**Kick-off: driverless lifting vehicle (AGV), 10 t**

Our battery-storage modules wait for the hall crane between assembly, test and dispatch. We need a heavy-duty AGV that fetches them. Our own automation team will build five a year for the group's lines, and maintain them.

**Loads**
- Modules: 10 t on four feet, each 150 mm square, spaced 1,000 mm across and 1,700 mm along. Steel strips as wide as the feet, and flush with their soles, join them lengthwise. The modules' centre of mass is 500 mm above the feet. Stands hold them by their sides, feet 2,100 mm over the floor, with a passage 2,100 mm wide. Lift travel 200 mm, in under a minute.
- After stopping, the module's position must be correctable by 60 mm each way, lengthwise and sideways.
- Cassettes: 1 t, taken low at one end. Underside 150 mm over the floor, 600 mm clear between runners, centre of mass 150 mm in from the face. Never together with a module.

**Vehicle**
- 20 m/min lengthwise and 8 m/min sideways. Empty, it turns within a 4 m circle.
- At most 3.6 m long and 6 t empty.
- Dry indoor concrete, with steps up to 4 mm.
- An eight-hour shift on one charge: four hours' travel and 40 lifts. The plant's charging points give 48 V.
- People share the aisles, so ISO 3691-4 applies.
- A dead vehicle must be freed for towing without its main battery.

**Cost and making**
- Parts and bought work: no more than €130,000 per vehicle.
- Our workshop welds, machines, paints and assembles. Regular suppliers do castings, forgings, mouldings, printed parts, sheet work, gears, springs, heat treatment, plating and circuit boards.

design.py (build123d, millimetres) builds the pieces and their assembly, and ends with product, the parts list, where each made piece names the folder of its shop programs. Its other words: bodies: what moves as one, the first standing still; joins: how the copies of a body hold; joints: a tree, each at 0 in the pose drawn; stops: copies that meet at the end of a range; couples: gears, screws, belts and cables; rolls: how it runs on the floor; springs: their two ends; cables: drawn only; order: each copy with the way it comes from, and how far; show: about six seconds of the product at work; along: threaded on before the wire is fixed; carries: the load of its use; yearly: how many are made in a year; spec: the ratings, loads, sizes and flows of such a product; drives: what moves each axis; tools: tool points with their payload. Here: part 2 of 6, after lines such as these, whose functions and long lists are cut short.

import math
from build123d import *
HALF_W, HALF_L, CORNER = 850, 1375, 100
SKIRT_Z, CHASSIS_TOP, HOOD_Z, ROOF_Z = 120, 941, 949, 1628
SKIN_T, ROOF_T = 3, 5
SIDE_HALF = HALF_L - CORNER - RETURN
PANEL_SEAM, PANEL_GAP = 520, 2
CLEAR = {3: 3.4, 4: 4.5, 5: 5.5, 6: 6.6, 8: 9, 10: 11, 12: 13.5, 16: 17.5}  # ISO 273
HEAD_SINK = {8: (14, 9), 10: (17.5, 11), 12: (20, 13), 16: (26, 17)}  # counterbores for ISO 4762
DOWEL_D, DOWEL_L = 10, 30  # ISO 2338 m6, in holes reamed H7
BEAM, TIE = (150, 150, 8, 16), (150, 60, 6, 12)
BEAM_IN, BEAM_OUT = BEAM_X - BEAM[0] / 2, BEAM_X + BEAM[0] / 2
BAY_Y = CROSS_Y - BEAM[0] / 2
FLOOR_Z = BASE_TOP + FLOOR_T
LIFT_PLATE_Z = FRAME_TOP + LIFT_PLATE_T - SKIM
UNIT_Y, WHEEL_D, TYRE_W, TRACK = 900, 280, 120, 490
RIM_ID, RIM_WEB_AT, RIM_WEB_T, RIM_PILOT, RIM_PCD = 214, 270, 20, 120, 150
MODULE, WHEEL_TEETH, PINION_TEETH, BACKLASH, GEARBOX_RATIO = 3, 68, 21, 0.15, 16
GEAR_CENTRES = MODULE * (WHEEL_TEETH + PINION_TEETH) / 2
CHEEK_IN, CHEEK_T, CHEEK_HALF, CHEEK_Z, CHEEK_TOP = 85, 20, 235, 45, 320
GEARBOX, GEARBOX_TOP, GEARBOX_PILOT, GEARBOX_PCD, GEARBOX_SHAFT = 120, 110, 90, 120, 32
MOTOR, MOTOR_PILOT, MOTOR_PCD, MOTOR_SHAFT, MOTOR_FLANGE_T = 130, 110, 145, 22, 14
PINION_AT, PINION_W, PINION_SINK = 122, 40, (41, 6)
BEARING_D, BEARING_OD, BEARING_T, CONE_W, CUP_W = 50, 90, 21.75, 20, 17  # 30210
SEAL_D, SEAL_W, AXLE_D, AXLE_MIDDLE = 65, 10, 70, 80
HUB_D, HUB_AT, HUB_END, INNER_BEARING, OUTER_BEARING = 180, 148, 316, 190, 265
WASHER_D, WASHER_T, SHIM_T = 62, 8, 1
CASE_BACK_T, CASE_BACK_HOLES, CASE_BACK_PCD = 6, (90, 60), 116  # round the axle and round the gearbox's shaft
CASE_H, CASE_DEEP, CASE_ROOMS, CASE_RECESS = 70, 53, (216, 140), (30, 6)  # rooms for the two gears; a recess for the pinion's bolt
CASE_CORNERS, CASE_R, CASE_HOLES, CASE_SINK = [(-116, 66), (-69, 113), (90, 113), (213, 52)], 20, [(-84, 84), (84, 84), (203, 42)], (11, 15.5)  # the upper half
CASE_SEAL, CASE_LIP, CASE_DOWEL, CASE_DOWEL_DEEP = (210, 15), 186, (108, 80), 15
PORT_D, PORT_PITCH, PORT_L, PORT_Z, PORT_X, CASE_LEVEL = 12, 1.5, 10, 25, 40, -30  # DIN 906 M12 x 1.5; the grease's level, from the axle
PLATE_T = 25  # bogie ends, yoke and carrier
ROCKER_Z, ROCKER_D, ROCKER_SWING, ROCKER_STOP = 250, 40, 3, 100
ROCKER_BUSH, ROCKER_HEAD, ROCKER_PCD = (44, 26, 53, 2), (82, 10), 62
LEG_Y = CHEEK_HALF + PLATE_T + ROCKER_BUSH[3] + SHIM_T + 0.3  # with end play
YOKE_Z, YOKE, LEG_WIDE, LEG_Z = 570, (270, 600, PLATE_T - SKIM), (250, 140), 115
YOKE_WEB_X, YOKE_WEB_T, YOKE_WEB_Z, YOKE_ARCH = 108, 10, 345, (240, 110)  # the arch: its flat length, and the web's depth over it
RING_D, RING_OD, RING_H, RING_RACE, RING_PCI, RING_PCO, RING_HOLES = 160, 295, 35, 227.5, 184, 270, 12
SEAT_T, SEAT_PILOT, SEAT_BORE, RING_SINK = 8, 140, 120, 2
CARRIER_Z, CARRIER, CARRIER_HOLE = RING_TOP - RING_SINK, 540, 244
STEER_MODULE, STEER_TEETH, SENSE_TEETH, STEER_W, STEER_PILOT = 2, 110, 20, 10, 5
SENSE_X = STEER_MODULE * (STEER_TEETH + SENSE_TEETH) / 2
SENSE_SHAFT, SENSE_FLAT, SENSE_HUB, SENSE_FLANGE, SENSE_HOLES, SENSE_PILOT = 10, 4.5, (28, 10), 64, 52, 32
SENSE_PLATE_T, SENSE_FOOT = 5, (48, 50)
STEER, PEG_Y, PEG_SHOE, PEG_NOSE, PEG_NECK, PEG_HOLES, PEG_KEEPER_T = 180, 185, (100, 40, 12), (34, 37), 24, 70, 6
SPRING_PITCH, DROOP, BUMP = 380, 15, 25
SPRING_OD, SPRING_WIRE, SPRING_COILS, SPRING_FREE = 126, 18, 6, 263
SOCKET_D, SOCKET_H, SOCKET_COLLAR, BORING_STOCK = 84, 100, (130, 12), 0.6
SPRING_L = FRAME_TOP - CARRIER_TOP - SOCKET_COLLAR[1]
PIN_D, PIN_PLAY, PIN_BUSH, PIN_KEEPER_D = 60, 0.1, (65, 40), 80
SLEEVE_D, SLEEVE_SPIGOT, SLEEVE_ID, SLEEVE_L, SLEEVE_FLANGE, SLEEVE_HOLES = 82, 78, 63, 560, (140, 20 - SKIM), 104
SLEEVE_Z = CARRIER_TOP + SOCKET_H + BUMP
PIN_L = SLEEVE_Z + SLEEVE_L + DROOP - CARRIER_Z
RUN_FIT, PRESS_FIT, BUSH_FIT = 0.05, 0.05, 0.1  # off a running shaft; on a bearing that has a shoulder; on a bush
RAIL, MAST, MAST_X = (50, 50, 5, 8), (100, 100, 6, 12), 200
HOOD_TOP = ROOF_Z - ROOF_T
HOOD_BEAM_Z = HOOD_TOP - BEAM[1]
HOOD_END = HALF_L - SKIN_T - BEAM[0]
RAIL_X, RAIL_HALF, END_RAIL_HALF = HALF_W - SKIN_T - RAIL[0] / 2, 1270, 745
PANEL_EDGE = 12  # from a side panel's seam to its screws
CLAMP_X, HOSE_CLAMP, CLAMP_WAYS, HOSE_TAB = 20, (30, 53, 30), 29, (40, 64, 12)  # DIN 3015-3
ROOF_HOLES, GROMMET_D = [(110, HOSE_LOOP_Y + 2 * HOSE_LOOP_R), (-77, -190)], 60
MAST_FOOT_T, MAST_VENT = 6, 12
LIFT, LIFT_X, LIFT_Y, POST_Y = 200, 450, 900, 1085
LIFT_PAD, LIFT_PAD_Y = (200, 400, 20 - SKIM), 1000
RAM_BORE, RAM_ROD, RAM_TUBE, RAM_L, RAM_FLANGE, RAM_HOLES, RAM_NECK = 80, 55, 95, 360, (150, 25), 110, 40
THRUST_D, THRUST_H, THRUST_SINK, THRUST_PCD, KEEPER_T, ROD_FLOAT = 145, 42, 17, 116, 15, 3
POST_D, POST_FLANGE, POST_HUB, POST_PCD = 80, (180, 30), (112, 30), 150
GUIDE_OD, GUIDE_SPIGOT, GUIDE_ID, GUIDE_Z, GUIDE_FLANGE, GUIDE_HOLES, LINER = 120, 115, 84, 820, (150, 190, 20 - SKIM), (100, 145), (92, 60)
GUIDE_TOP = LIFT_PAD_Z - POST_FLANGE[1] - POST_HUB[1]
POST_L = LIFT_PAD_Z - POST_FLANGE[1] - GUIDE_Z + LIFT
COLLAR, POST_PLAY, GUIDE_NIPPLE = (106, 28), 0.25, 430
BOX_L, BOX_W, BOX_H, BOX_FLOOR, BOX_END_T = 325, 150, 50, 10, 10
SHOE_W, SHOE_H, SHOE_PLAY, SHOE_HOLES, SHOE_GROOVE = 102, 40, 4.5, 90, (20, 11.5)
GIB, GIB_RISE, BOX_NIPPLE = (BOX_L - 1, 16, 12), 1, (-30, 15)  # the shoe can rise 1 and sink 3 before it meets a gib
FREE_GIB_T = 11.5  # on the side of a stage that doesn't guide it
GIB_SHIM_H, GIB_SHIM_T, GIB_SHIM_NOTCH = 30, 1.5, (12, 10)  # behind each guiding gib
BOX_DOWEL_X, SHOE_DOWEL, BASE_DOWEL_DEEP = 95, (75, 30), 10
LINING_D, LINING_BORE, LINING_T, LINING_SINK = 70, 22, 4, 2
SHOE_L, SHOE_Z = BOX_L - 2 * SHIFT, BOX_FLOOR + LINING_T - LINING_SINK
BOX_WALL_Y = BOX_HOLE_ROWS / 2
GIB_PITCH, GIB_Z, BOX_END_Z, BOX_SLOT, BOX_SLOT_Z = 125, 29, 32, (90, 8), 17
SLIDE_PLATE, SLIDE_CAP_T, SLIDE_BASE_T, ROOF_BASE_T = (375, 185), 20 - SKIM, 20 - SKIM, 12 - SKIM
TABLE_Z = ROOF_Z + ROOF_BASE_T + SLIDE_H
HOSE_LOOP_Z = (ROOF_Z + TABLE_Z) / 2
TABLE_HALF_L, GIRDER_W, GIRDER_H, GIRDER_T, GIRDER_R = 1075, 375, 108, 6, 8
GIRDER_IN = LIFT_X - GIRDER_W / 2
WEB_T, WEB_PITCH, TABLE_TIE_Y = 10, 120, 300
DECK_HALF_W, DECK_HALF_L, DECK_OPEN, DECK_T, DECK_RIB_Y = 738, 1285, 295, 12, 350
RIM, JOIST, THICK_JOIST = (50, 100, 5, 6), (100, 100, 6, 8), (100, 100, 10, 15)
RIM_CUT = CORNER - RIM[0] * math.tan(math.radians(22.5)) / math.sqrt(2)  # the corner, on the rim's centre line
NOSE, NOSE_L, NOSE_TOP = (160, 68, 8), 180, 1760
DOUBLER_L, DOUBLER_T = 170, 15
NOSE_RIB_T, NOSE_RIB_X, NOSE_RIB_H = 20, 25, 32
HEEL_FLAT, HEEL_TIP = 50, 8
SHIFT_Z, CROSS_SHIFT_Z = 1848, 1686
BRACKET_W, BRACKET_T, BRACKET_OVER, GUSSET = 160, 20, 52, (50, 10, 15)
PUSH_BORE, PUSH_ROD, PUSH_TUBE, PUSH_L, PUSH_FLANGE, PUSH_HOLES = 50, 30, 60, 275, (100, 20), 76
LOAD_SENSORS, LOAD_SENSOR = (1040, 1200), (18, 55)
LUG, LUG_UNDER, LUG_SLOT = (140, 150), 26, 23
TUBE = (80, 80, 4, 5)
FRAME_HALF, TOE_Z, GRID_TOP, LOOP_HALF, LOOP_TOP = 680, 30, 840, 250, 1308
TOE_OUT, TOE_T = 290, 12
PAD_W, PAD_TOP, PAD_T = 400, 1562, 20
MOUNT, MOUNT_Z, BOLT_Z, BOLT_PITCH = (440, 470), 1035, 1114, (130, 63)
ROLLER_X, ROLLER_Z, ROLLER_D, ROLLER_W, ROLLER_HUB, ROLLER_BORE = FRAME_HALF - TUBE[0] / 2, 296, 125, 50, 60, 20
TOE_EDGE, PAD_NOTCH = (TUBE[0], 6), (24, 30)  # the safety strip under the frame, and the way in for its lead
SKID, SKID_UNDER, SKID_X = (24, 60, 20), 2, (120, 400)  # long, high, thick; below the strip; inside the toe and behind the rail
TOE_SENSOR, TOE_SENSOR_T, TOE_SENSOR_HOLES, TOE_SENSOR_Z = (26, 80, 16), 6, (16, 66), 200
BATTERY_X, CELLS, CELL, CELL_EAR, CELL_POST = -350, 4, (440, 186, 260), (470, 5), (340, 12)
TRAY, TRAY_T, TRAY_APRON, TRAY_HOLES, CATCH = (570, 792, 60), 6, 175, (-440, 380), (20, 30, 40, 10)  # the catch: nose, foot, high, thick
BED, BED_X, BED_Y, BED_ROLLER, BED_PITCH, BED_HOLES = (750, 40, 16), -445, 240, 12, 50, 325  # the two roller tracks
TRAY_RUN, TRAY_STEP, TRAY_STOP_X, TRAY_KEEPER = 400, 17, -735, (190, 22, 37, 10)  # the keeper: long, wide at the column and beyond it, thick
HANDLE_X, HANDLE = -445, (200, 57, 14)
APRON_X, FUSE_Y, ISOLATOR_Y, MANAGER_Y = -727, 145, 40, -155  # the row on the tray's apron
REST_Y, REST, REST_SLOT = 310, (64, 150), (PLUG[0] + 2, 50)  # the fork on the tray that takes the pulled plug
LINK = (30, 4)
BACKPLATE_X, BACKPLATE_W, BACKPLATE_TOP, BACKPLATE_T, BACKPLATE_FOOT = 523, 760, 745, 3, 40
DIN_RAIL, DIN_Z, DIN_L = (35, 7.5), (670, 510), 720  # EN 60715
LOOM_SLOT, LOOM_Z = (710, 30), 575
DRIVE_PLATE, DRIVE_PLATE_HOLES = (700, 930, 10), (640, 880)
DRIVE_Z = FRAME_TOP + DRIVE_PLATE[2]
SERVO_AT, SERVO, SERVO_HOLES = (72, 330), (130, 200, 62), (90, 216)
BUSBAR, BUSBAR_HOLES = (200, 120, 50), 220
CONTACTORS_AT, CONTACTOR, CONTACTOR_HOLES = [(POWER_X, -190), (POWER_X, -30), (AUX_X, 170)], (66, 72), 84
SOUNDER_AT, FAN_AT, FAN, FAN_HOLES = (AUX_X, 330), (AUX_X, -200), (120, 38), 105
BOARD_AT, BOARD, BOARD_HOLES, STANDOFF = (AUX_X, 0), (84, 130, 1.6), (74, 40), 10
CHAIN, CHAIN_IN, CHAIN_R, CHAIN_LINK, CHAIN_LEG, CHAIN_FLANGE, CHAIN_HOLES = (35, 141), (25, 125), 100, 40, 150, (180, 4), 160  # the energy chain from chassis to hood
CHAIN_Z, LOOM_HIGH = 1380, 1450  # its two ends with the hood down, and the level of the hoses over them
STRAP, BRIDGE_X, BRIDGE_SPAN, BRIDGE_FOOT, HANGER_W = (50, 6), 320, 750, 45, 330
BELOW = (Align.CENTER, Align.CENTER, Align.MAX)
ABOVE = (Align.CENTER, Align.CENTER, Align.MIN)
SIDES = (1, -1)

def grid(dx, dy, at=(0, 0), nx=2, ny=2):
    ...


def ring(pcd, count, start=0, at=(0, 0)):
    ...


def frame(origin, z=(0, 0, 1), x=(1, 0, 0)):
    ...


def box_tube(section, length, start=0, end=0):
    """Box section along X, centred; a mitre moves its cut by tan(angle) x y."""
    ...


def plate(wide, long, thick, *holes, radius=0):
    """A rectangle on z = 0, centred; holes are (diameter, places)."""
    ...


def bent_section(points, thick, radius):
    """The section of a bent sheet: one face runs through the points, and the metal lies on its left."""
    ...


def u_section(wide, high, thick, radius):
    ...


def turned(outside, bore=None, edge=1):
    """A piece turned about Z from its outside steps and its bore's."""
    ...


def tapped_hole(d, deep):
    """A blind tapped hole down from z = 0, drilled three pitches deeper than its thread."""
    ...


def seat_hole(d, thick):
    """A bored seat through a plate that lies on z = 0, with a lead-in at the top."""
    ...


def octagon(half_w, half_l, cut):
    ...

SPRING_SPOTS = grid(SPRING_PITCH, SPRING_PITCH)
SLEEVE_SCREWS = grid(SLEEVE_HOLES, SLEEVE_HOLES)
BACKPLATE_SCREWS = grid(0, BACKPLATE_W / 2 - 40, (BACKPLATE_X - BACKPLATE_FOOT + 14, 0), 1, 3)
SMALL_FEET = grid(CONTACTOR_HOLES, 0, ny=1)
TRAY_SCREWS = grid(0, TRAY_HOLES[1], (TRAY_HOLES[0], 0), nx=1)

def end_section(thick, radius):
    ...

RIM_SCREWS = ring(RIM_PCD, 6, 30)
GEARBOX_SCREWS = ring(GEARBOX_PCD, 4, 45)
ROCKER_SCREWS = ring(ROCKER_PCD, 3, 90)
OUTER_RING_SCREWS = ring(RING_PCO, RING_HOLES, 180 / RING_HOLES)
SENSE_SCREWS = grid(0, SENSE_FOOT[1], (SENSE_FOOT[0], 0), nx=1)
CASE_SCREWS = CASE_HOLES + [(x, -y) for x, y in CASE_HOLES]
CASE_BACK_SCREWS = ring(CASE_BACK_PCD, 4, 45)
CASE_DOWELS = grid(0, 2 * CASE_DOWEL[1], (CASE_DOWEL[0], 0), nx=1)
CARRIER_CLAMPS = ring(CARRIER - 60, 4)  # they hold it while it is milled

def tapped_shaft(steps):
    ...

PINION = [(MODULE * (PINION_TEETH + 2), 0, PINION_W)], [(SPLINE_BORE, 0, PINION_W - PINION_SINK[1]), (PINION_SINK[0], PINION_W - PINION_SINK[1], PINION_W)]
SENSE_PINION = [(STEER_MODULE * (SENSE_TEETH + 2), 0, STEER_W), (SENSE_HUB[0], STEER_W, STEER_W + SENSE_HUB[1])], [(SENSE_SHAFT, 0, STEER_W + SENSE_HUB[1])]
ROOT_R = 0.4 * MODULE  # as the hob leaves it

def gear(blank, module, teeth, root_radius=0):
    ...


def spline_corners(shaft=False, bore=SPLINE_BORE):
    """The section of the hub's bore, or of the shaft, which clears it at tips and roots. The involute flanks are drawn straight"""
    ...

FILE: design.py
def make_pinion():
    """With three teeth in four bearing, its spline's flanks carry 21 MPa at the rated 212 N m, and 42 at the peak."""
    with BuildPart() as pinion:
        add(gear(PINION, MODULE, PINION_TEETH, ROOT_R))
        with BuildSketch():
            Polygon(*spline_corners(), align=None)
        extrude(amount=PINION_W, mode=Mode.SUBTRACT)
    return pinion.part


def case_outline():
    with BuildSketch() as outline:
        Polygon(*[(x, -y) for x, y in CASE_CORNERS], *CASE_CORNERS[::-1], align=None)
        fillet(outline.vertices(), CASE_R)
    return outline.sketch


def make_case_back():
    """Shuts the gear case on the cheek's side; both its faces are set in flange sealant."""
    with BuildPart() as back:
        extrude(case_outline(), amount=CASE_BACK_T)
        Hole(CASE_BACK_HOLES[0] / 2)
        with Locations((GEAR_CENTRES, 0)):
            Hole(CASE_BACK_HOLES[1] / 2)
            with Locations(*GEARBOX_SCREWS):
                Hole(CLEAR[10] / 2)
        with Locations(*CASE_BACK_SCREWS):
            Hole(CLEAR[6] / 2)
        with Locations(*CASE_SCREWS):
            Hole(6 / 2)
        with Locations(*CASE_DOWELS):
            Hole(CLEAR[DOWEL_D] / 2)
    return back.part


CASE_FILLER, CASE_DRAIN = (frame((PORT_X, s * CASE_CORNERS[1][1], PORT_Z), (0, s, 0)) for s in SIDES)
CASE_OVERFLOW = frame((CASE_CORNERS[0][0], CASE_LEVEL, PORT_Z), (-1, 0, 0), (0, 1, 0))


def make_gear_case():
    """Holds the spur stage in fluid grease, poured in at the breather up to the level plug. Its underside is 27 over the floor.
    Two dowels in the cheek centre it on the axle within 0.1. The lip seal goes in from inside, against a shoulder."""
    with BuildPart() as case:
        extrude(case_outline(), amount=CASE_H)
        Cylinder(CASE_ROOMS[0] / 2, CASE_DEEP, align=ABOVE, mode=Mode.SUBTRACT)
        with Locations((GEAR_CENTRES, 0)):
            Cylinder(CASE_ROOMS[1] / 2, CASE_DEEP, align=ABOVE, mode=Mode.SUBTRACT)
            Cylinder(CASE_RECESS[0] / 2, CASE_DEEP + CASE_RECESS[1], align=ABOVE, mode=Mode.SUBTRACT)
        Hole(CASE_LIP / 2)
        with Locations(frame((0, 0, CASE_DEEP + CASE_SEAL[1]), (0, 0, -1))):
            add(seat_hole(*CASE_SEAL), mode=Mode.SUBTRACT)
        with Locations((0, 0, CASE_H)), Locations(*CASE_SCREWS):
            CounterBoreHole(CLEAR[6] / 2, CASE_SINK[0] / 2, CASE_SINK[1])
        with Locations(*CASE_DOWELS):
            Cylinder(DOWEL_D / 2, CASE_DOWEL_DEEP, align=ABOVE, mode=Mode.SUBTRACT)
        with Locations(CASE_FILLER, CASE_OVERFLOW, CASE_DRAIN):
            Hole(PORT_D / 2, 30)
    return case.part


def make_yoke_plate():
    return plate(*YOKE, (SEAT_PILOT + 0.5, [(0, 0)]), (CLEAR[10], ring(RING_PCI, RING_HOLES)), (16, [(0, PEG_Y)]), radius=15)


def make_yoke_web():
    """Two of them box the yoke and space its legs, which then stand only 95 free above the pins. Its top lies on y = 0."""
    low, (flat, deep) = YOKE_WEB_Z - YOKE_Z, YOKE_ARCH
    half = [(flat / 2, -deep), (LEG_Y - 30, low), (LEG_Y, low), (LEG_Y, 0)]
    with BuildPart() as web:
        with BuildSketch() as outline:
            Polygon(*half, *[(-x, y) for x, y in half[::-1]], align=None)
            fillet(outline.vertices().group_by(Axis.Y)[1], 80)
        extrude(amount=YOKE_WEB_T)
    return web.part


PEG_TRAVEL = (PEG_NOSE[0] + 24) / 2  # the head of an M16 screw on the yoke pushes it this far each way
PEG_TONGUE, PEG_TOP, PEG_SCREWS = (PEG_SHOE[0], PEG_NECK, 7), PLATE_T + 0.2, grid(PEG_HOLES, 0, ny=1)
PEG_SLOT, PEG_THREAD = (2 * PEG_TRAVEL + PEG_SHOE[0], PEG_NECK + 0.2, 6), (8, 18)


def make_steering_peg():
    """A hard stop that slides in its greased slot, so that the unit turns a full half turn each way and no further. Pushed 43 under a shoe of 100, it can't cock."""
    with BuildPart() as peg:
        Box(*PEG_SHOE, align=BELOW)
        Box(PEG_NOSE[0], PEG_SHOE[1], PEG_NOSE[1], align=BELOW)
        with BuildSketch():
            RectangleRounded(*PEG_TONGUE)
        extrude(amount=PEG_TOP)
        with Locations((0, 0, PEG_TOP)), Locations(*PEG_SCREWS):
            add(tapped_hole(*PEG_THREAD), mode=Mode.SUBTRACT)
    return peg.part


def make_peg_keeper():
    return plate(*PEG_SHOE[:2], PEG_KEEPER_T, (CLEAR[8], PEG_SCREWS), radius=4)


def make_yoke_leg():
    """The origin is the rocker's axis."""
    half = [(LEG_WIDE[1] / 2, LEG_Z - ROCKER_Z), (LEG_WIDE[0] / 2, YOKE_WEB_Z - ROCKER_Z), (LEG_WIDE[0] / 2, YOKE_Z - ROCKER_Z)]
    with BuildPart() as leg:
        with BuildSketch() as outline:
            Polygon(*half, *[(-x, y) for x, y in half[::-1]], align=None)
            fillet(outline.vertices().group_by(Axis.Y)[0], 30)
        extrude(amount=PLATE_T)
        add(seat_hole(ROCKER_D, PLATE_T), mode=Mode.SUBTRACT)
        with Locations(*ROCKER_SCREWS):
            Hole(8 / 2)
        with Locations((0, -ROCKER_STOP)):
            Hole(16 / 2)
    return leg.part


ROCKER_PIN = [(ROCKER_D - RUN_FIT, -PLATE_T - ROCKER_BUSH[1], 0), (ROCKER_HEAD[0], 0, ROCKER_HEAD[1])]


def make_rocker_pin():
    with BuildPart() as pin:
        add(turned(ROCKER_PIN))
        with Locations(*ROCKER_SCREWS):
            Hole(CLEAR[8] / 2)
    return pin.part


RING_SEAT = [(SEAT_PILOT, -SEAT_T, 0), (RING_RACE - 17.5, 0, SEAT_T), (RING_D - RUN_FIT, SEAT_T, 2 * SEAT_T)], [(SEAT_BORE, -SEAT_T, 2 * SEAT_T)]


def make_ring_seat():
    with BuildPart() as seat:
        add(turned(*RING_SEAT))
        with Locations(*ring(RING_PCI, RING_HOLES)):
            Hole(CLEAR[10] / 2)
    return seat.part


def make_carrier():
    with BuildPart() as carrier:
        with BuildSketch():
            RectangleRounded(CARRIER, CARRIER, (CARRIER - SPRING_PITCH) / 2)
            Circle(CARRIER_HOLE / 2, mode=Mode.SUBTRACT)
            with Locations((SENSE_X, 0)):
                Circle(SENSE_PINION[0][0][0] / 2 + 2, mode=Mode.SUBTRACT)
            with Locations((0, -PEG_Y)):
                RectangleRounded(*PEG_SLOT, mode=Mode.SUBTRACT)
            with Locations(*SPRING_SPOTS):
                Circle(SOCKET_D / 2 + 0.25, mode=Mode.SUBTRACT)
        extrude(amount=PLATE_T)
        Cylinder(RING_OD / 2 + RUN_FIT, RING_SINK, align=ABOVE, mode=Mode.SUBTRACT)  # seat and pilot of the slewing ring
        with Locations(*CARRIER_CLAMPS):
            Hole(CLEAR[8] / 2)
        with Locations(*OUTER_RING_SCREWS):
            Hole(10 / 2)
        with Locations((SENSE_X, 0)), Locations(*SENSE_SCREWS):
            Hole(6 / 2)
    return carrier.part


STEERING_GEAR = [(STEER_MODULE * (STEER_TEETH + 2), 0, STEER_W), (RING_D - RUN_FIT, STEER_W, STEER_W + STEER_PILOT)], [(RING_D - 20, 0, STEER_W + STEER_PILOT)]


def make_steering_gear():
    """Its spigot centres it in the slewing ring's bore."""
    with BuildPart() as wheel:
        add(gear(STEERING_GEAR, STEER_MODULE, STEER_TEETH))
        with Locations(*ring(RING_PCI, 4)):
            Hole(CLEAR[10] / 2)
    return wheel.part


SET_SCREW_AT = (SENSE_HUB[0] / 2, 0, STEER_W + SENSE_HUB[1] / 2)


def make_encoder_pinion():
    with BuildPart() as pinion:
        add(gear(SENSE_PINION, STEER_MODULE, SENSE_TEETH))
        with Locations(frame(SET_SCREW_AT, (1, 0, 0), (0, 1, 0))):
            Hole(4 / 2, SENSE_HUB[0] / 2)
    return pinion.part


def make_encoder_plate():
    with BuildPart() as mount:
        with BuildSketch():
            with Locations((13, 0)):
                RectangleRounded(SENSE_FLANGE + 32, SENSE_FLANGE + 8, 6)
            Circle(SENSE_PILOT / 2 + 0.1, mode=Mode.SUBTRACT)
            with Locations(*SENSE_SCREWS):
                Circle(CLEAR[6] / 2, mode=Mode.SUBTRACT)
        extrude(amount=SENSE_PLATE_T)
        with Locations(*grid(SENSE_HOLES, SENSE_HOLES)):
            Hole(4 / 2)
    return mount.part


SOCKET_BORE = PIN_D - PRESS_FIT
PIN_SOCKET = ([(SOCKET_D, -PLATE_T, 0), (SOCKET_COLLAR[0], 0, SOCKET_COLLAR[1]), (SOCKET_D, SOCKET_COLLAR[1], SOCKET_H)], [(SOCKET_BORE - BORING_STOCK, -PLATE_T, SOCKET_H)])
SPRING_PIN = [(PIN_D, 0, PIN_L)]
PIN_KEEPER = [(PIN_KEEPER_D, 0, WASHER_T)], [(CLEAR[16], 0, WASHER_T)]
SLEEVE_SHOULDER = LIFT_PLATE_Z + SLEEVE_FLANGE[1] - SLEEVE_Z
SPRING_SLEEVE = ([(SLEEVE_SPIGOT, 0, SLEEVE_SHOULDER), (SLEEVE_D, SLEEVE_SHOULDER, SLEEVE_L)],
                 [(PIN_BUSH[0], 0, PIN_BUSH[1]), (SLEEVE_ID, PIN_BUSH[1], SLEEVE_L - PIN_BUSH[1]), (PIN_BUSH[0], SLEEVE_L - PIN_BUSH[1], SLEEVE_L)])


def make_pin_socket():
    """Welded through the carrier and bored after that. It grips the pin over two diameters, and its collar seats the spring."""
    with BuildPart() as socket:
        add(turned(*PIN_SOCKET))
        Hole(SOCKET_BORE / 2)
    return socket.part


def make_spring_pin():
    return tapped_shaft(SPRING_PIN)


def make_pin_keeper():
    return turned(*PIN_KEEPER)


def make_spring_sleeve():
    """Its bushes are 520 apart and bear 4.1 times the pull: at the rated 9.8 kN they drag 4 kN, against 15 kN of springs."""
    return turned(*SPRING_SLEEVE, edge=0.5)


def make_sleeve_flange():
    """Welded on its sleeve, and then faced square to the two bush seats, within 0.01."""
    return plate(SLEEVE_FLANGE[0], SLEEVE_FLANGE[0], SLEEVE_FLANGE[1], (SLEEVE_SPIGOT + 0.5, [(0, 0)]), (CLEAR[12], SLEEVE_SCREWS), radius=18)


def make_spring():
    with BuildPart() as spring:
        Cylinder(SPRING_OD / 2, SPRING_L, align=ABOVE)
        Hole(SPRING_OD / 2 - SPRING_WIRE)
    return spring.part


# ---- Lift

GUIDE_L = GUIDE_TOP - GUIDE_Z
GUIDE_SHOULDER = LIFT_PLATE_Z + GUIDE_FLANGE[2] - GUIDE_Z
GUIDE_TUBE = [(GUIDE_SPIGOT, 0, GUIDE_SHOULDER), (GUIDE_OD, GUIDE_SHOULDER, GUIDE_L)], [(LINER[0], 0, LINER[1]), (GUIDE_ID, LINER[1], GUIDE_L - LINER[1]), (LINER[0], GUIDE_L - LINER[1], GUIDE_L)]
GUIDE_LINER = [(LINER[0] + BUSH_FIT, 0, LINER[1])], [(POST_D + POST_PLAY + BUSH_FIT, 0, LINER[1])]  # pressed in, its bore closes to that play
GUIDE_FILLER = frame((GUIDE_OD / 2, 0, GUIDE_NIPPLE), (1, 0, 0), (0, 1, 0))
POST = [(POST_D, 0, POST_L)]
POST_SOCKET = ([(POST_HUB[0], -POST_HUB[1], 0), (POST_FLANGE[0], 0, POST_FLANGE[1])],
               [(POST_D + RUN_FIT, -POST_HUB[1], 0), (CLEAR[16], 0, POST_FLANGE[1] - HEAD_SINK[16][1]), (HEAD_SINK[16][0], POST_FLANGE[1] - HEAD_SINK[16][1], POST_FLANGE[1])])
STOP_COLLAR = [(COLLAR[0], 0, COLLAR[1])], [(CLEAR[16], 0, COLLAR[1])]
THRUST_SEAT = [(THRUST_D, 0, THRUST_H)], [(RAM_ROD + 2 * ROD_FLOAT, 0, THRUST_SINK), (12, THRUST_SINK, THRUST_H)]
POST_SCREWS = ring(POST_PCD, 4, 45)
SEAT_SCREWS, KEEPER_SCREWS = ring(THRUST_PCD, 2), ring(THRUST_PCD, 2, 90)


def make_guide_tube():
    """The room between its liners holds their grease."""
    with BuildPart() as tube:
        add(turned(*GUIDE_TUBE))
        with Locations(GUIDE_FILLER):
            Hole(6 / 2, GUIDE_OD / 2)
    return tube.part


def make_guide_flange():
    """Welded on its tube, and then faced square to the two liner seats, within 0.02."""
    return plate(*GUIDE_FLANGE, (GUIDE_SPIGOT + 0.5, [(0, 0)]), (CLEAR[16], grid(*GUIDE_HOLES)), radius=20)


def make_guide_liner():
    return turned(*GUIDE_LINER)


def make_guide_post():
    return tapped_shaft(POST)


def make_post_flange():
    with BuildPart() as flange:
        add(turned(*POST_SOCKET))
        with Locations(*POST_SCREWS):
            Hole(CLEAR[12] / 2)
    return flange.part


def make_stop_collar():
    return turned(*STOP_COLLAR)


def make_thrust_seat():
    with BuildPart() as seat:
        add(turned(*THRUST_SEAT))
        with Locations(*SEAT_SCREWS, *KEEPER_SCREWS):
            Hole(CLEAR[12] / 2)
        with Locations(*SEAT_SCREWS):
            Hole(HEAD_SINK[12][0] / 2, HEAD_SINK[12][1])
    return seat.part


def make_rod_keeper():
    """Takes the rod's full pull, 32 kN, when the hood has landed."""
    with BuildPart() as keeper:
        add(plate(RAM_ROD + 25, THRUST_D, KEEPER_T, (CLEAR[12], KEEPER_SCREWS), radius=10))
        with BuildSketch():
            SlotCenterPoint((RAM_ROD, 0), (0, 0), RAM_NECK + 2 * ROD_FLOAT)
        extrude(amount=KEEPER_T, mode=Mode.SUBTRACT)
    return keeper.part


def make_lift_pad():
    ram, post = (0, LIFT_Y - LIFT_PAD_Y), (0, POST_Y - LIFT_PAD_Y)
    return plate(*LIFT_PAD, (12, ring(THRUST_PCD, 4, 0, ram) + ring(POST_PCD, 4, 45, post)), radius=15)


# ---- Hood; its frame

END_PANEL_Y = (PANEL_SEAM + SIDE_HALF) / 2
END_PANEL_W, MID_PANEL_W = SIDE_HALF - PANEL_SEAM, 2 * PANEL_SEAM
PANEL_MID_Z, RAIL_PITCH = (HOOD_Z + HOOD_TOP) / 2, HOOD_TOP - HOOD_Z - RAIL[1]
END_PANEL_SCREWS, MID_PANEL_SCREWS = ([p for p in grid(wide / 2 - PANEL_EDGE, RAIL_PITCH / 2, nx=3, ny=3) if p != (0, 0)] for wide in (END_PANEL_W, MID_PANEL_W))
MAST_Z = HOOD_Z + MAST_FOOT_T
FRAME_BOLTS = grid(*BOLT_PITCH, (0, BOLT_Z), 3, 3)
FRONT_RAIL_L = END_RAIL_HALF - MAST_X - MAST[0] / 2
OUTRIGGER_L = RAIL_X - RAIL[0] / 2 - LIFT_X - BEAM[0] / 2


def make_hood_long_beam():
    return box_tube(BEAM, 2 * HOOD_END)


def make_hood_end_beam():
    return box_tube(BEAM, 2 * BEAM_OUT)


def make_hood_cross_beam():
    return box_tube(BEAM, 2 * LIFT_X - BEAM[0])


def make_hood_outrigger():
    return box_tube(BEAM, OUTRIGGER_L)


def make_side_rail():
    along = [x for x, y in MID_PANEL_SCREWS if y > 0] + [x + s * END_PANEL_Y for s in SIDES for x, y in END_PANEL_SCREWS if y > 0]
    with BuildPart() as rail:
        add(box_tube(RAIL, 2 * RAIL_HALF))
        with Locations(*[(x, 0, RAIL[1] / 2) for x in along]):
            Hole(5 / 2, RAIL[2])
    return rail.part


def make_hood_upright():
    with BuildPart() as upright:
        add(box_tube(RAIL, RAIL_PITCH - RAIL[1]))
        with Locations(*[(0, s * PANEL_EDGE, RAIL[1] / 2) for s in SIDES]):
            Hole(5 / 2, RAIL[2])
    return upright.part


def make_rear_rail():
    return box_tube(RAIL, 2 * END_RAIL_HALF)


def make_front_rail():
    return box_tube(RAIL, FRONT_RAIL_L)


def make_mast():
    return box_tube(MAST, HOOD_BEAM_Z - MAST_Z)


def make_mast_foot():
    """Closes both masts, and backs the safety edge from one front rail to the other. Leads rise behind its middle."""
    with BuildPart() as foot:
        add(plate(2 * MAST_X + MAST[0], MAST[1], MAST_FOOT_T, (MAST_VENT, grid(2 * MAST_X, 0, (0, MAST[1] / 4), ny=1))))
        with BuildSketch():
            with Locations((0, MAST[1] / 2)):
                RectangleRounded(2 * MAST_X - MAST[0] - 20, 2 * (MAST[1] - RAIL[0]), 10)
        extrude(amount=MAST_FOOT_T, mode=Mode.SUBTRACT)
    return foot.part

def make_corner_plate():
    """Backs the safety edge round a corner, flush with the rails' undersides. The rails end on its axes."""
    outer = HALF_L - SKIN_T - RAIL_HALF
    with BuildPart() as corner:
        with BuildSketch():
            Polygon((outer - RAIL[0], 0), (outer, 0), (0, outer), (0, outer - RAIL[0]), align=None)
        extrude(amount=RAIL[2])
    return corner.part


def make_frame_pad():
    with BuildPart() as pad:
        add(plate(PAD_W, PAD_TOP - HOOD_Z, PAD_T, (16, [(x, z - (PAD_TOP + HOOD_Z) / 2) for x, z in FRAME_BOLTS])))
        with BuildSketch():
            with Locations((0, (HOOD_Z - PAD_TOP) / 2)):
                RectangleRounded(PAD_NOTCH[0], 2 * PAD_NOTCH[1], 10)
        extrude(amount=PAD_T, mode=Mode.SUBTRACT)
    return pad.part


def make_roof():
    with BuildPart() as roof:
        extrude(octagon(HALF_W - SKIN_T, HALF_L - SKIN_T, CORNER - 1), amount=ROOF_T)
        with Locations(*ROOF_HOLES):
            Hole(GROMMET_D / 2)
    return roof.part


def make_hood_rear():
    with BuildPart() as skin:
        extrude(end_section(SKIN_T, SKIN_T), amount=ROOF_Z - HOOD_Z)
    return skin.part


def make_hood_front():
    with BuildPart() as skin:
        add(make_hood_rear())
        Box(PAD_W + 1, 4 * SKIN_T, PAD_TOP - HOOD_Z + 0.5, align=ABOVE, mode=Mode.SUBTRACT)  # the frame pad stands through
    return skin.part


def side_panel(wide, screws):
    return plate(wide - PANEL_GAP, ROOF_Z - HOOD_Z, SKIN_T, (CLEAR[5], [(x, y - ROOF_T / 2) for x, y in screws]))


def make_end_panel():
    return side_panel(END_PANEL_W, END_PANEL_SCREWS)


def make_middle_panel():
    return side_panel(MID_PANEL_W, MID_PANEL_SCREWS)


# ---- Slides, table and deck

BOX_SCREWS = grid(GIB_PITCH, 2 * BOX_WALL_Y)
SHOE_SCREWS = grid(SHOE_HOLES, 0, ny=1)
# Dowels place every box and shoe on its welded seat. The two slides on one side guide a stage: shims behind their gibs bring them in line
# and set 0.25 of play a side. The other two have 2.25 a side, and so has every shoe to its box's walls
BOX_DOWELS, SHOE_DOWELS = ([(s * x, s * y) for s in SIDES] for x, y in ((BOX_DOWEL_X, BOX_WALL_Y), SHOE_DOWEL))
GIB_SCREWS = grid(GIB_PITCH, 0, nx=3, ny=1)
GIB_SPOTS = [frame((x, s * BOX_W / 2, GIB_Z), (0, s, 0)) for s in SIDES for x in (-GIB_PITCH, 0, GIB_PITCH)]
BOX_ENDS = [frame((s * BOX_L / 2, 0, BOX_H / 2), (s, 0, 0), (0, s, 0)) for s in SIDES]
BOX_END_SCREWS = grid(2 * BOX_WALL_Y, 0, (0, BOX_END_Z - BOX_H / 2), ny=1)
BOX_THREAD = (8, 18)
BOX_FILLER = frame((BOX_NIPPLE[0], BOX_W / 2, BOX_NIPPLE[1]), (0, 1, 0))
GROOVE_Z = GIB_Z - GIB[1] / 2 - GIB_RISE - SHOE_Z


def make_slide_box():
    with BuildPart() as box:
        Box(BOX_L, BOX_W, BOX_H, align=ABOVE)
        with Locations((0, 0, BOX_FLOOR)):
            Box(BOX_L, SHOE_W + SHOE_PLAY, BOX_H, align=ABOVE, mode=Mode.SUBTRACT)
        with Locations((0, 0, BOX_H)), Locations(*BOX_SCREWS):
            CounterBoreHole(CLEAR[8] / 2, HEAD_SINK[8][0] / 2, HEAD_SINK[8][1])
        with Locations(*BOX_DOWELS):
            Hole(DOWEL_D / 2)
        with Locations(*GIB_SPOTS):
            Hole(CLEAR[10] / 2, BOX_W / 4)
        with Locations(BOX_FILLER):
            Hole(6 / 2, BOX_W / 4)
        with Locations(*BOX_ENDS), Locations(*BOX_END_SCREWS):
            add(tapped_hole(*BOX_THREAD), mode=Mode.SUBTRACT)
    return box.part


def make_slide_end():
    with BuildPart() as end:
        add(plate(BOX_W, BOX_H, BOX_END_T, (CLEAR[8], BOX_END_SCREWS)))
        with BuildSketch():
            with Locations((0, BOX_SLOT_Z - BOX_H / 2)):
                SlotOverall(*BOX_SLOT)  # lets dirt and old grease out
        extrude(amount=BOX_END_T, mode=Mode.SUBTRACT)
    return end.part


def make_slide_shoe():
    with BuildPart() as shoe:
        Box(SHOE_L, SHOE_W, SHOE_H, align=ABOVE)
        with Locations(*[(0, s * SHOE_W / 2, GROOVE_Z) for s in SIDES]):
            Box(SHOE_L, 2 * SHOE_GROOVE[1], SHOE_GROOVE[0], align=ABOVE, mode=Mode.SUBTRACT)  # the gibs run here
        with Locations(Rot(180, 0, 0)), Locations(*SHOE_SCREWS):
            CounterBoreHole(CLEAR[12] / 2, HEAD_SINK[12][0] / 2, HEAD_SINK[12][1])
            Hole(LINING_D / 2, LINING_SINK)  # its load keeps the lining in this recess
        with Locations(*SHOE_DOWELS):
            Hole(DOWEL_D / 2)
    return shoe.part


def gib(thick):
    """The three side screws hold it to the box's wall."""
    return plate(*GIB[:2], thick, (10, GIB_SCREWS))


def make_slide_gib():  # it guides the shoe and keeps it down
    return gib(GIB[2])


def make_free_gib():  # it only keeps the shoe down
    return gib(FREE_GIB_T)


def make_gib_shim():  # it stands on the box's floor; each is chosen at assembly, from 0.5 to 2.5 thick
    low, (wide, high) = BOX_FLOOR - GIB_Z, GIB_SHIM_NOTCH
    with BuildPart() as shim:
        with BuildSketch():
            with Locations((0, low)):
                Rectangle(GIB[0], GIB_SHIM_H, align=(Align.CENTER, Align.MIN))
            with Locations(*GIB_SCREWS):
                Circle(CLEAR[10] / 2, mode=Mode.SUBTRACT)
            with Locations(*[(s * BOX_NIPPLE[0], low) for s in SIDES]):
                RectangleRounded(wide, 2 * high, 3, mode=Mode.SUBTRACT)  # the grease's way, on either wall
        extrude(amount=GIB_SHIM_T)
    return shim.part


def make_slide_cap():
    return plate(*SLIDE_PLATE, SLIDE_CAP_T, (12, SHOE_SCREWS), (DOWEL_D, SHOE_DOWELS))


def make_slide_base():
    return plate(*SLIDE_PLATE, SLIDE_BASE_T, (8, BOX_SCREWS), (DOWEL_D, BOX_DOWELS))


def make_roof_base():
    return plate(*SLIDE_PLATE, ROOF_BASE_T, (8, BOX_SCREWS), (DOWEL_D, BOX_DOWELS))


def make_table_girder():
    """Its top lies on z = 0, with the flanges toward +Z."""
    with BuildPart() as girder:
        extrude(Plane.XZ * u_section(GIRDER_W, GIRDER_H, GIRDER_T, GIRDER_R), amount=TABLE_HALF_L, both=True)
    return girder.part


def make_girder_web():
    with BuildPart() as web:
        with BuildSketch() as outline:
            Rectangle(GIRDER_W - 2 * GIRDER_T - 0.6, GIRDER_H - GIRDER_T, align=(Align.CENTER, Align.MIN))
            fillet(outline.vertices().group_by(Axis.Y)[-1], GIRDER_R + 0.5)
        extrude(amount=WEB_T / 2, both=True)
    return web.part


def make_table_tie():
    return box_tube(THICK_JOIST, 2 * GIRDER_IN)


def make_table_nose():
    wide, high, wall = NOSE
    with BuildPart() as nose:
        with BuildSketch(Plane.YZ):
            Rectangle(wide, high, align=(Align.CENTER, Align.MIN))
            with Locations((0, wall)):
                Rectangle(wide - 2 * wall, high, align=(Align.CENTER, Align.MIN), mode=Mode.SUBTRACT)
        extrude(amount=NOSE_L / 2, both=True)
    return nose.part


def make_nose_doubler():  # under the gusset
    return plate(NOSE[0] - 2 * NOSE[2] - 0.6, DOUBLER_L, DOUBLER_T)


def round_the_tie(*corners):
    """A plate that is cut to the tie's section. The tie's front face lies on x = 0, and its underside on y = 0."""
    with BuildPart() as web:
        with BuildSketch():
            Polygon(*corners, align=None)
            RectangleRounded(*THICK_JOIST[:2], THICK_JOIST[3], align=(Align.MIN, Align.MIN), mode=Mode.SUBTRACT)
        extrude(amount=NOSE_RIB_T / 2, both=True)
    return web.part


# Two ribs and two heels, welded through, lead the cylinder's moment into the tie's top and bottom walls.
# At 9 kN the welds' toes carry 35 MPa at the channel's root and 50 at the ribs' tips, which lasts a million laden shifts
def make_nose_rib():
    long, low, corner = LONG_RAM.position.Y + TABLE_HALF_L, NOSE_TOP - TABLE_Z, THICK_JOIST[3] / 2
    return round_the_tie((long, low), (corner, low), (corner, THICK_JOIST[1]), (0, THICK_JOIST[1]), (long, low + NOSE_RIB_H))


def make_nose_heel():
    """Carries a flange of the channel on under the tie."""
    top, low, back = THICK_JOIST[3] / 2, NOSE_TOP - NOSE[1] - TABLE_Z, THICK_JOIST[0] - THICK_JOIST[3]
    return round_the_tie((0, top), (0, low), (HEEL_FLAT, low), (back, -HEEL_TIP), (back, top))


def make_hose_tab():  # it stands on y = 0 and carries a hose clamp
    wide, high, thick = HOSE_TAB
    with BuildPart() as tab:
        Box(wide, high, thick, align=(Align.CENTER, Align.MIN, Align.MIN))
        with Locations((0, HOSE_LOOP_Z - ROOF_Z)):
            Hole(8 / 2)
    return tab.part


PUSH_SCREWS = grid(PUSH_HOLES, PUSH_HOLES)
NOSE_RISE, ROOF_RISE = SHIFT_Z - NOSE_TOP, CROSS_SHIFT_Z - ROOF_Z


def push_bracket(rise):
    """The plate that a shift cylinder is flanged to; it stands on y = 0."""
    with BuildPart() as bracket:
        with BuildSketch():
            Rectangle(BRACKET_W, rise + BRACKET_OVER, align=(Align.CENTER, Align.MIN))
            with Locations((0, rise)), Locations(*PUSH_SCREWS):
                Circle(CLEAR[12] / 2, mode=Mode.SUBTRACT)
        extrude(amount=BRACKET_T)
    return bracket.part


def gusset(rise):
    with BuildPart() as rib:
        with BuildSketch():
            Polygon((0, 0), (GUSSET[0], 0), (GUSSET[1], rise + BRACKET_OVER), (0, rise + BRACKET_OVER), align=None)
        extrude(amount=GUSSET[2] / 2, both=True)
    return rib.part


def make_nose_bracket():
    return push_bracket(NOSE_RISE)


def make_nose_gusset():
    return gusset(NOSE_RISE)


def make_roof_bracket():
    return push_bracket(ROOF_RISE)


def make_roof_gusset():
    return gusset(ROOF_RISE)


def make_rod_lug():
    with BuildPart() as lug:
        with BuildSketch():
            with Locations((0, LUG[1] / 2 - LUG_UNDER)):
                RectangleRounded(*LUG, 10)
            SlotCenterPoint((0, -LUG_UNDER), (0, 0), LUG_SLOT, mode=Mode.SUBTRACT)  # it comes down over the rod's stud, which floats in it
        extrude(amount=BRACKET_T)
    return lug.part


RIM_X, RIM_Y = DECK_HALF_W - RIM[0] / 2, DECK_HALF_L - RIM[0] / 2
DECK_ARM_L = DECK_HALF_W - RIM[0] - DECK_OPEN - JOIST[0]


def make_deck_end():
    return box_tube(RIM, 2 * (RIM_X - RIM_CUT), 22.5, -22.5)


def make_deck_side():
    return box_tube(RIM, 2 * (RIM_Y - RIM_CUT), 22.5, -22.5)


def make_deck_corner():
    return box_tube(RIM, RIM_CUT * math.sqrt(2), 22.5, -22.5)


def make_deck_beam():
    return box_tube(JOIST, 2 * (DECK_HALF_L - RIM[0]))


def make_deck_joist():
    return box_tube(THICK_JOIST, 2 * DECK_OPEN)


def make_deck_arm():
    return box_tube(JOIST, DECK_ARM_L)


def make_deck_plate():
    with BuildPart() as top:
        with BuildSketch():
            add(octagon(DECK_HALF_W, DECK_HALF_L, CORNER))
            with Locations((DECK_OPEN, 0)):
                Rectangle(DECK_HALF_W, 2 * DECK_HALF_L, align=(Align.MIN, Align.CENTER), mode=Mode.INTERSECT)
        extrude(amount=DECK_T)
        with Locations(*grid(*LOAD_SENSORS)):
            Hole(LOAD_SENSOR[0] / 2)  # M18 x 1
    return top.part


# ---- Toe frame

GRID_H, LOOP_POST_L, TOE_ARM_L = GRID_TOP - TOE_Z - TUBE[0], LOOP_TOP - GRID_TOP - TUBE[0] / 2, TOE_OUT - TUBE[0] / 2
LOOP_X = LOOP_HALF - TUBE[0] / 2


def make_frame_rail():
    return box_tube(TUBE, 2 * ROLLER_X, 45, -45)


def make_frame_stile():
    return box_tube(TUBE, GRID_H, 45, -45)


def make_middle_bar():
    return box_tube(TUBE, GRID_H - TUBE[0])


def make_frame_bar():
    """The toe hangs on two of these. Each has a load sensor on its back"""
    with BuildPart() as bar:
        add(make_middle_bar())
        with Locations(frame((TOE_SENSOR_Z - (TOE_Z + GRID_TOP) / 2, 0, -TUBE[1] / 2), (0, 0, -1), (0, 1, 0))), Locations(*grid(*TOE_SENSOR_HOLES)):
            Hole(4 / 2, TUBE[2])
    return bar.part


def make_toe_skid():  # it meets the floor before the safety strip does, and stands behind it, where no foot comes first
    long, high, thick = SKID
    with BuildPart() as skid:
        with BuildSketch() as outline:
            Rectangle(long, high, align=(Align.MIN, Align.MIN))
            fillet(outline.vertices().group_by(Axis.Y)[0], 10)
        extrude(amount=thick / 2, both=True)
    return skid.part


def make_loop_post():
    return box_tube(TUBE, LOOP_POST_L, 0, -45)


def make_loop_head():
    """Closes the loop, and the toe too."""
    return box_tube(TUBE, 2 * LOOP_X, 45, -45)


def make_toe_arm():
    return box_tube(TUBE, TOE_ARM_L, 0, -45)


def make_toe_plate():
    return plate(2 * LOOP_HALF, TOE_OUT, TOE_T)


def make_mounting_plate():
    return plate(*MOUNT, PAD_T, (CLEAR[16], [(x, z - MOUNT_Z) for x, z in FRAME_BOLTS]))


# ---- Battery tray, panels and board

CELL_SPOTS = grid(0, CELL[1] + 2, nx=1, ny=CELLS)
CELL_SCREWS = grid(CELL_EAR[0], 0, ny=1)
DIN_SCREWS = [p for z in DIN_Z for p in grid(DIN_L / 2 - 20, 0, (0, z), 3, 1)]
SERVO_SPOTS = grid(2 * SERVO_AT[0], 2 * SERVO_AT[1])
FAN_SCREWS = grid(FAN_HOLES, FAN_HOLES)
BRIDGE_SCREWS = grid(0, BRIDGE_SPAN + 2 * (BRIDGE_FOOT - 12), nx=1)
CHAIN_SCREWS = grid(0, CHAIN_HOLES, nx=1)
HANDLE_SCREWS = grid(0, HANDLE[0], (HANDLE_X, 0), nx=1)
APRON = {"Fuse": FUSE_Y, "Isolator": ISOLATOR_Y, "Battery manager": MANAGER_Y}
APRON_SCREWS = [(APRON_X - BATTERY_X + x, y) for y in APRON.values() for x, _ in SMALL_FEET]


def make_battery_tray():
    """It rolls out 400, until the steps in its flanges meet the keepers' screws; these come out when a trolley stands alongside."""
    step = TRAY_STOP_X + 10 / 2 + TRAY_RUN - BATTERY_X
    with BuildPart() as tray:
        extrude(Plane.YZ.offset(TRAY[0] / 2) * u_section(TRAY[1], TRAY[2], TRAY_T, 1.5 * TRAY_T), amount=TRAY[0] + TRAY_APRON, dir=(-1, 0, 0))
        with Locations((step, 0, TRAY[2])):
            Box(TRAY[0], TRAY[1], TRAY_STEP, align=(Align.MAX, Align.CENTER, Align.MAX), mode=Mode.SUBTRACT)
        with Locations(*TRAY_SCREWS, *HANDLE_SCREWS):
            Hole(CLEAR[8] / 2)
        with Locations(*CELL_SPOTS), Locations(*CELL_SCREWS):
            Hole(6 / 2)
        with Locations(*APRON_SCREWS):
            Hole(6 / 2)
    return tray.part


KEEPER_STOP = (TRAY_STOP_X + BEAM_OUT, (TRAY[1] - TRAY_T) / 2 - BAY_Y)


def make_tray_keeper():
    """Lies over the tray's flange, so that it can't tip. The origin is the column's corner."""
    long, narrow, wide, thick = TRAY_KEEPER
    out = KEEPER_STOP[0] - 25
    with BuildPart() as keeper:
        with BuildSketch():
            Polygon((out, -narrow), (out + long, -narrow), (out + long, 0), (-2, 0), (-2, wide - narrow), (out, wide - narrow), align=None)
        extrude(amount=thick / 2, both=True)
        with Locations(KEEPER_STOP):
            Hole(10 / 2)
    return keeper.part


def make_tray_catch():
    """The tray's far edge rolls under it, and two screws at the door hold the tray there."""
    nose, foot, high, thick = CATCH
    under, lead_in = BED[2] + TRAY_T + 1, 4
    with BuildPart() as catch:
        with BuildSketch():
            Polygon((0, 0), (foot, 0), (foot, high), (-nose, high), (-nose, under + lead_in), (2 * lead_in - nose, under), (0, under), align=None)
        extrude(amount=thick / 2, both=True)
    return catch.part


def make_plug_rest():
    """The pulled plug's nose drops into the slot, and its leads press its grip against the fork. It stands on y = 0."""
    with BuildPart() as rest:
        with BuildSketch() as outline:
            Rectangle(*REST, align=(Align.CENTER, Align.MIN))
            with Locations((0, REST[1])):
                RectangleRounded(REST_SLOT[0], 2 * REST_SLOT[1], 3, mode=Mode.SUBTRACT)
            fillet(outline.vertices().group_by(Axis.Y)[-1], 6)
        extrude(amount=TRAY_T)
    return rest.part


def make_battery_link():
    return plate(LINK[0], CELL[1] + 2 + LINK[0], LINK[1], (CLEAR[8], grid(0, CELL[1] + 2, nx=1)), radius=5)


def make_backplate():
    """Its face lies on z = 0 and the floor on y = 0; the foot points back."""
    section = bent_section([(-BACKPLATE_FOOT, FLOOR_Z), (0, FLOOR_Z), (0, BACKPLATE_TOP)], BACKPLATE_T, BACKPLATE_T)
    with BuildPart() as back:
        extrude(Plane.ZY * section, amount=BACKPLATE_W / 2, both=True)
        with BuildSketch():
            with Locations((0, LOOM_Z)):
                SlotOverall(*LOOM_SLOT)
            with Locations(*DIN_SCREWS):
                Circle(CLEAR[5] / 2)
        extrude(amount=-BACKPLATE_T, mode=Mode.SUBTRACT)
        with Locations(*[frame((y, FLOOR_Z, x - BACKPLATE_X), (0, 1, 0)) for x, y in BACKPLATE_SCREWS]):
            Hole(CLEAR[8] / 2, BACKPLATE_T)
    return back.part


BOARD_POSTS, BOARD_SCREWS = (grid(*BOARD_HOLES, at, ny=4) for at in ((0, 0), BOARD_AT))


def make_drive_plate():
    """Aluminium: it spreads the drives' heat."""
    feet = [(x + u, y + v) for x, y in (*CONTACTORS_AT, SOUNDER_AT) for u, v in SMALL_FEET]
    servos = [p for at in SERVO_SPOTS for p in grid(*SERVO_HOLES, at)]
    return plate(*DRIVE_PLATE, (CLEAR[8], grid(*DRIVE_PLATE_HOLES)), (6, feet + servos + grid(BUSBAR_HOLES, 0, ny=1)),
                 (8, [(BRIDGE_X, y) for _, y in BRIDGE_SCREWS]), (FAN[0] - 4, [FAN_AT]), (4, grid(FAN_HOLES, FAN_HOLES, FAN_AT)), (3, BOARD_SCREWS), radius=10)


def chain_mount(strap, z):
    """A strap with the window and the threads for one end of the energy chain, in the face at z."""
    with BuildPart() as mount:
        add(strap)
        with BuildSketch(Plane.XY.offset(z)):
            RectangleRounded(CHAIN_IN[0] + 2, CHAIN_IN[1] + 2, 3)
            with Locations(*CHAIN_SCREWS):
                Circle(6 / 2)
        extrude(amount=STRAP[1], mode=Mode.SUBTRACT)
    return mount.part


def hat_strap(half, high, foot):
    """A strap that is bent to a hat, with its feet on z = 0; its inside is that high."""
    right = [(half - STRAP[1], high), (half - STRAP[1], 0), (half + foot, 0)]
    with BuildPart() as strap:
        extrude(Plane.YZ * bent_section([(-y, z) for y, z in right[::-1]] + right, STRAP[1], STRAP[1]), amount=STRAP[0] / 2, both=True)
    return strap.part


def make_loom_bridge():
    """The energy chain's fixed end hangs under it."""
    top = CHAIN_Z - DRIVE_Z
    with BuildPart() as bridge:
        add(hat_strap(BRIDGE_SPAN / 2, top, BRIDGE_FOOT))
        with Locations(*BRIDGE_SCREWS):
            Hole(CLEAR[8] / 2)
    return chain_mount(bridge.part, top)


def make_loom_hanger():
    """Its feet are welded under the roof, and the energy chain's moving end hangs under it."""
    high = HOOD_TOP - CHAIN_Z - STRAP[1]
    return chain_mount(hat_strap(HANGER_W / 2, high, BRIDGE_FOOT), high)


def make_brake_board():
    return plate(*BOARD, (3.2, BOARD_POSTS))


# ---- Standard parts

CAP_HEAD = {4: (7, 3), 5: (8.5, 4), 6: (10, 5), 8: (13, 6), 10: (16, 8), 12: (18, 10), 16: (24, 14)}  # across; the key
HEX_HEAD = {6: (10, 4), 8: (13, 5.3), 12: (18, 7.5), 16: (24, 10)}  # across flats; high
BUTTON_HEAD = {3: (5.7, 1.65, 2), 4: (7.6, 2.2, 2.5), 5: (9.5, 2.75, 3), 6: (10.5, 3.3, 4), 8: (14, 4.4, 5)}  # across; high; the key
LOCK_NUT = {4: (7, 3.2, 5), 5: (8, 4.7, 6.2), 6: (10, 5.2, 7), 10: (16, 8.4, 11.4), 20: (30, 18, 24)}  # across flats; high; over the nylon ring


def rod(d, low, high):
    return Pos(0, 0, low) * Solid.make_cylinder(d / 2, high - low)


def tube_ring(outside, bore, low, high):
    with BuildPart() as part:
        add(rod(outside, low, high))
        Hole(bore / 2)
    return part.part


def hexagon(across, low, high):
    with BuildPart() as part:
        with BuildSketch(Plane.XY.offset(low)):
            RegularPolygon(across / 2, 6, major_radius=False)
        extrude(amount=high - low)
    return part.part


def make_cap_screw(d, length):  # ISO 4762
    with BuildPart() as screw:
        add([rod(CAP_HEAD[d][0], 0, d), rod(d, -length, 0)])
        add(hexagon(CAP_HEAD[d][1], 0.45 * d, d), mode=Mode.SUBTRACT)
    return screw.part


def make_hex_bolt(d, length):  # ISO 4017
    with BuildPart() as bolt:
        add([hexagon(HEX_HEAD[d][0], 0, HEX_HEAD[d][1]), rod(d, -length, 0)])
    return bolt.part


def make_button_screw(d, length):  # ISO 7380
    across, high, key = BUTTON_HEAD[d]
    with BuildPart() as screw:
        Cone(across / 2, key * 0.75, high, align=ABOVE)
        add(rod(d, -length, 0))
        add(hexagon(key, 0.3 * high, high), mode=Mode.SUBTRACT)
    return screw.part


def make_sunk_screw(d, length):  # ISO 10642
    with BuildPart() as screw:
        Cone(d / 2, 1.12 * d, 0.62 * d, align=BELOW)
        add(rod(d, -length, 0))
        add(hexagon(BUTTON_HEAD[d][2], -0.4 * d, 0), mode=Mode.SUBTRACT)
    return screw.part


def make_set_screw():  # ISO 4026 M4 x 8
    with BuildPart() as screw:
        add(rod(4, -8, 0))
        add(hexagon(2, -2, 0), mode=Mode.SUBTRACT)
    return screw.part


def make_nut(d, across, high):
    with BuildPart() as nut:
        add(hexagon(across, 0, high))
        Hole(d / 2)
    return nut.part


def make_lock_nut(d):  # ISO 10511
    across, high, over = LOCK_NUT[d]
    with BuildPart() as nut:
        add([hexagon(across, 0, high), rod(0.9 * across, 0, over)])
        Hole(d / 2)
    return nut.part


def make_washer(bore, outside, thick):
    return tube_ring(outside, bore, 0, thick)


def make_standoff():
    with BuildPart() as standoff:
        add([hexagon(5.5, 0, STANDOFF), rod(3, -6, 0)])
        with Locations((0, 0, STANDOFF)):
            Hole(3 / 2, 7)
    return standoff.part


def make_dowel():  # ISO 2338
    return turned([(DOWEL_D, 0, DOWEL_L)])


def make_screw_plug():  # DIN 906; its taper isn't drawn
    with BuildPart() as plug:
        add(rod(PORT_D, -PORT_L, 0))
        add(hexagon(6, -5, 0), mode=Mode.SUBTRACT)
    return plug.part


def make_breather():
    with BuildPart() as breather:
        add([rod(PORT_D, -PORT_L, 0), hexagon(17, 0, 6), rod(15, 6, 18)])
        add([rod(5, -PORT_L, 14), cross_pin(3, 15, 0, 11)], mode=Mode.SUBTRACT)
    return breather.part


def make_grease_nipple():  # DIN 71412 A, M6
    with BuildPart() as nipple:
        add([rod(6, -5.5, 0), hexagon(7, 0, 3), rod(4.5, 0, 8)])
        with Locations((0, 0, 8)):
            Sphere(6.5 / 2)
    return nipple.part


# ---- Bought units of the drive

CONE_SLOPE, CUP_R = math.tan(math.radians(16)), 36.7
SEAL_SKIN = 0.25  # ISO 6194, rubber-covered


def make_bearing_cup():
    with BuildPart() as cup:
        Cylinder(BEARING_OD / 2, CUP_W, align=ABOVE)
        Cone(CUP_R, CUP_R + CUP_W * CONE_SLOPE, CUP_W, align=ABOVE, mode=Mode.SUBTRACT)
    return cup.part


def make_bearing_cone():
    """The inner ring with its cage of rollers."""
    low = BEARING_T - CONE_W
    with BuildPart() as cone:
        add(rod(BEARING_D + 18, low, BEARING_T))
        with Locations((0, 0, low + 1)):
            Cone(CUP_R - 0.04 + (low + 1) * CONE_SLOPE, CUP_R - 0.04 + (CUP_W + 1) * CONE_SLOPE, CUP_W - low, align=ABOVE)
        Hole(BEARING_D / 2)
    return cone.part


def lip_seal(outside, bore, wide):
    with BuildPart() as seal:
        add(tube_ring(outside + SEAL_SKIN, bore, 0, wide))
        add(tube_ring(outside - 6, bore + 6, 3, wide), mode=Mode.SUBTRACT)
    return seal.part


def make_hub_seal():
    return lip_seal(BEARING_OD, SEAL_D, SEAL_W)


def make_case_seal():
    return lip_seal(CASE_SEAL[0], HUB_D, CASE_SEAL[1])


def make_hub_cap():
    with BuildPart() as cap:
        add(rod(BEARING_OD + SEAL_SKIN, -SEAL_W, 0))
        add(rod(BEARING_OD - 6, -SEAL_W, -2), mode=Mode.SUBTRACT)
    return cap.part


def make_tyre():
    with BuildPart() as tyre:
        Cylinder(WHEEL_D / 2, TYRE_W)
        chamfer(tyre.edges().filter_by(GeomType.CIRCLE), 6)
        Hole(RIM_ID / 2)
        with Locations((0, 0, RIM_WEB_AT - TRACK / 2)):
            Cylinder(RIM_ID / 2, RIM_WEB_T, align=ABOVE)
        Hole(RIM_PILOT / 2)
        with Locations(*RIM_SCREWS):
            Hole(CLEAR[12] / 2)
    return tyre.part


GEARBOX_NECK, OUTPUT_D, INPUT_D, INPUT_LOW, BEVEL_W = 8, 40, 44, 26, 42
MOTOR_SCREWS = ring(MOTOR_PCD, 4, 45)
MOTOR_SEAT = frame((0, GEARBOX_TOP, -CHEEK_IN), (0, 1, 0))  # on the gearbox


def make_gearbox_case():
    """The output flange lies on z = 0; the motor stands on +Y."""
    with BuildPart() as case:
        Box(GEARBOX, GEARBOX, 18, align=BELOW)
        add([rod(GEARBOX - 8, -CHEEK_IN, 0), rod(GEARBOX_PILOT, 0, GEARBOX_NECK)])
        with Locations((0, 0, -CHEEK_IN)):
            Box(GEARBOX - 4, GEARBOX - 4, GEARBOX - 10)
        with Locations(MOTOR_SEAT):
            Cylinder(GEARBOX / 2 - 6, GEARBOX_TOP, align=BELOW)
            Box(GEARBOX, GEARBOX + 4, 18, align=BELOW)
            Hole(MOTOR_PILOT / 2, 5)
            Hole(INPUT_D / 2 + 0.05, GEARBOX_TOP)
            add(rod(INPUT_D + 16.1, -40.05, -19.95), mode=Mode.SUBTRACT)
            with Locations(*MOTOR_SCREWS):
                Hole(8 / 2, 18)
        add([rod(OUTPUT_D + 0.1, -CHEEK_IN, GEARBOX_NECK), rod(2 * INPUT_LOW - 0.2, -CHEEK_IN - BEVEL_W / 2 - 0.1, -CHEEK_IN + BEVEL_W / 2 + 0.1)], mode=Mode.SUBTRACT)
        with Locations(*GEARBOX_SCREWS):
            Hole(10 / 2, 18)
    return case.part


PINION_SEAT, OUTPUT_END = PINION_AT - CHEEK_IN, PINION_AT - CHEEK_IN + PINION_W - PINION_SINK[1] - 0.5
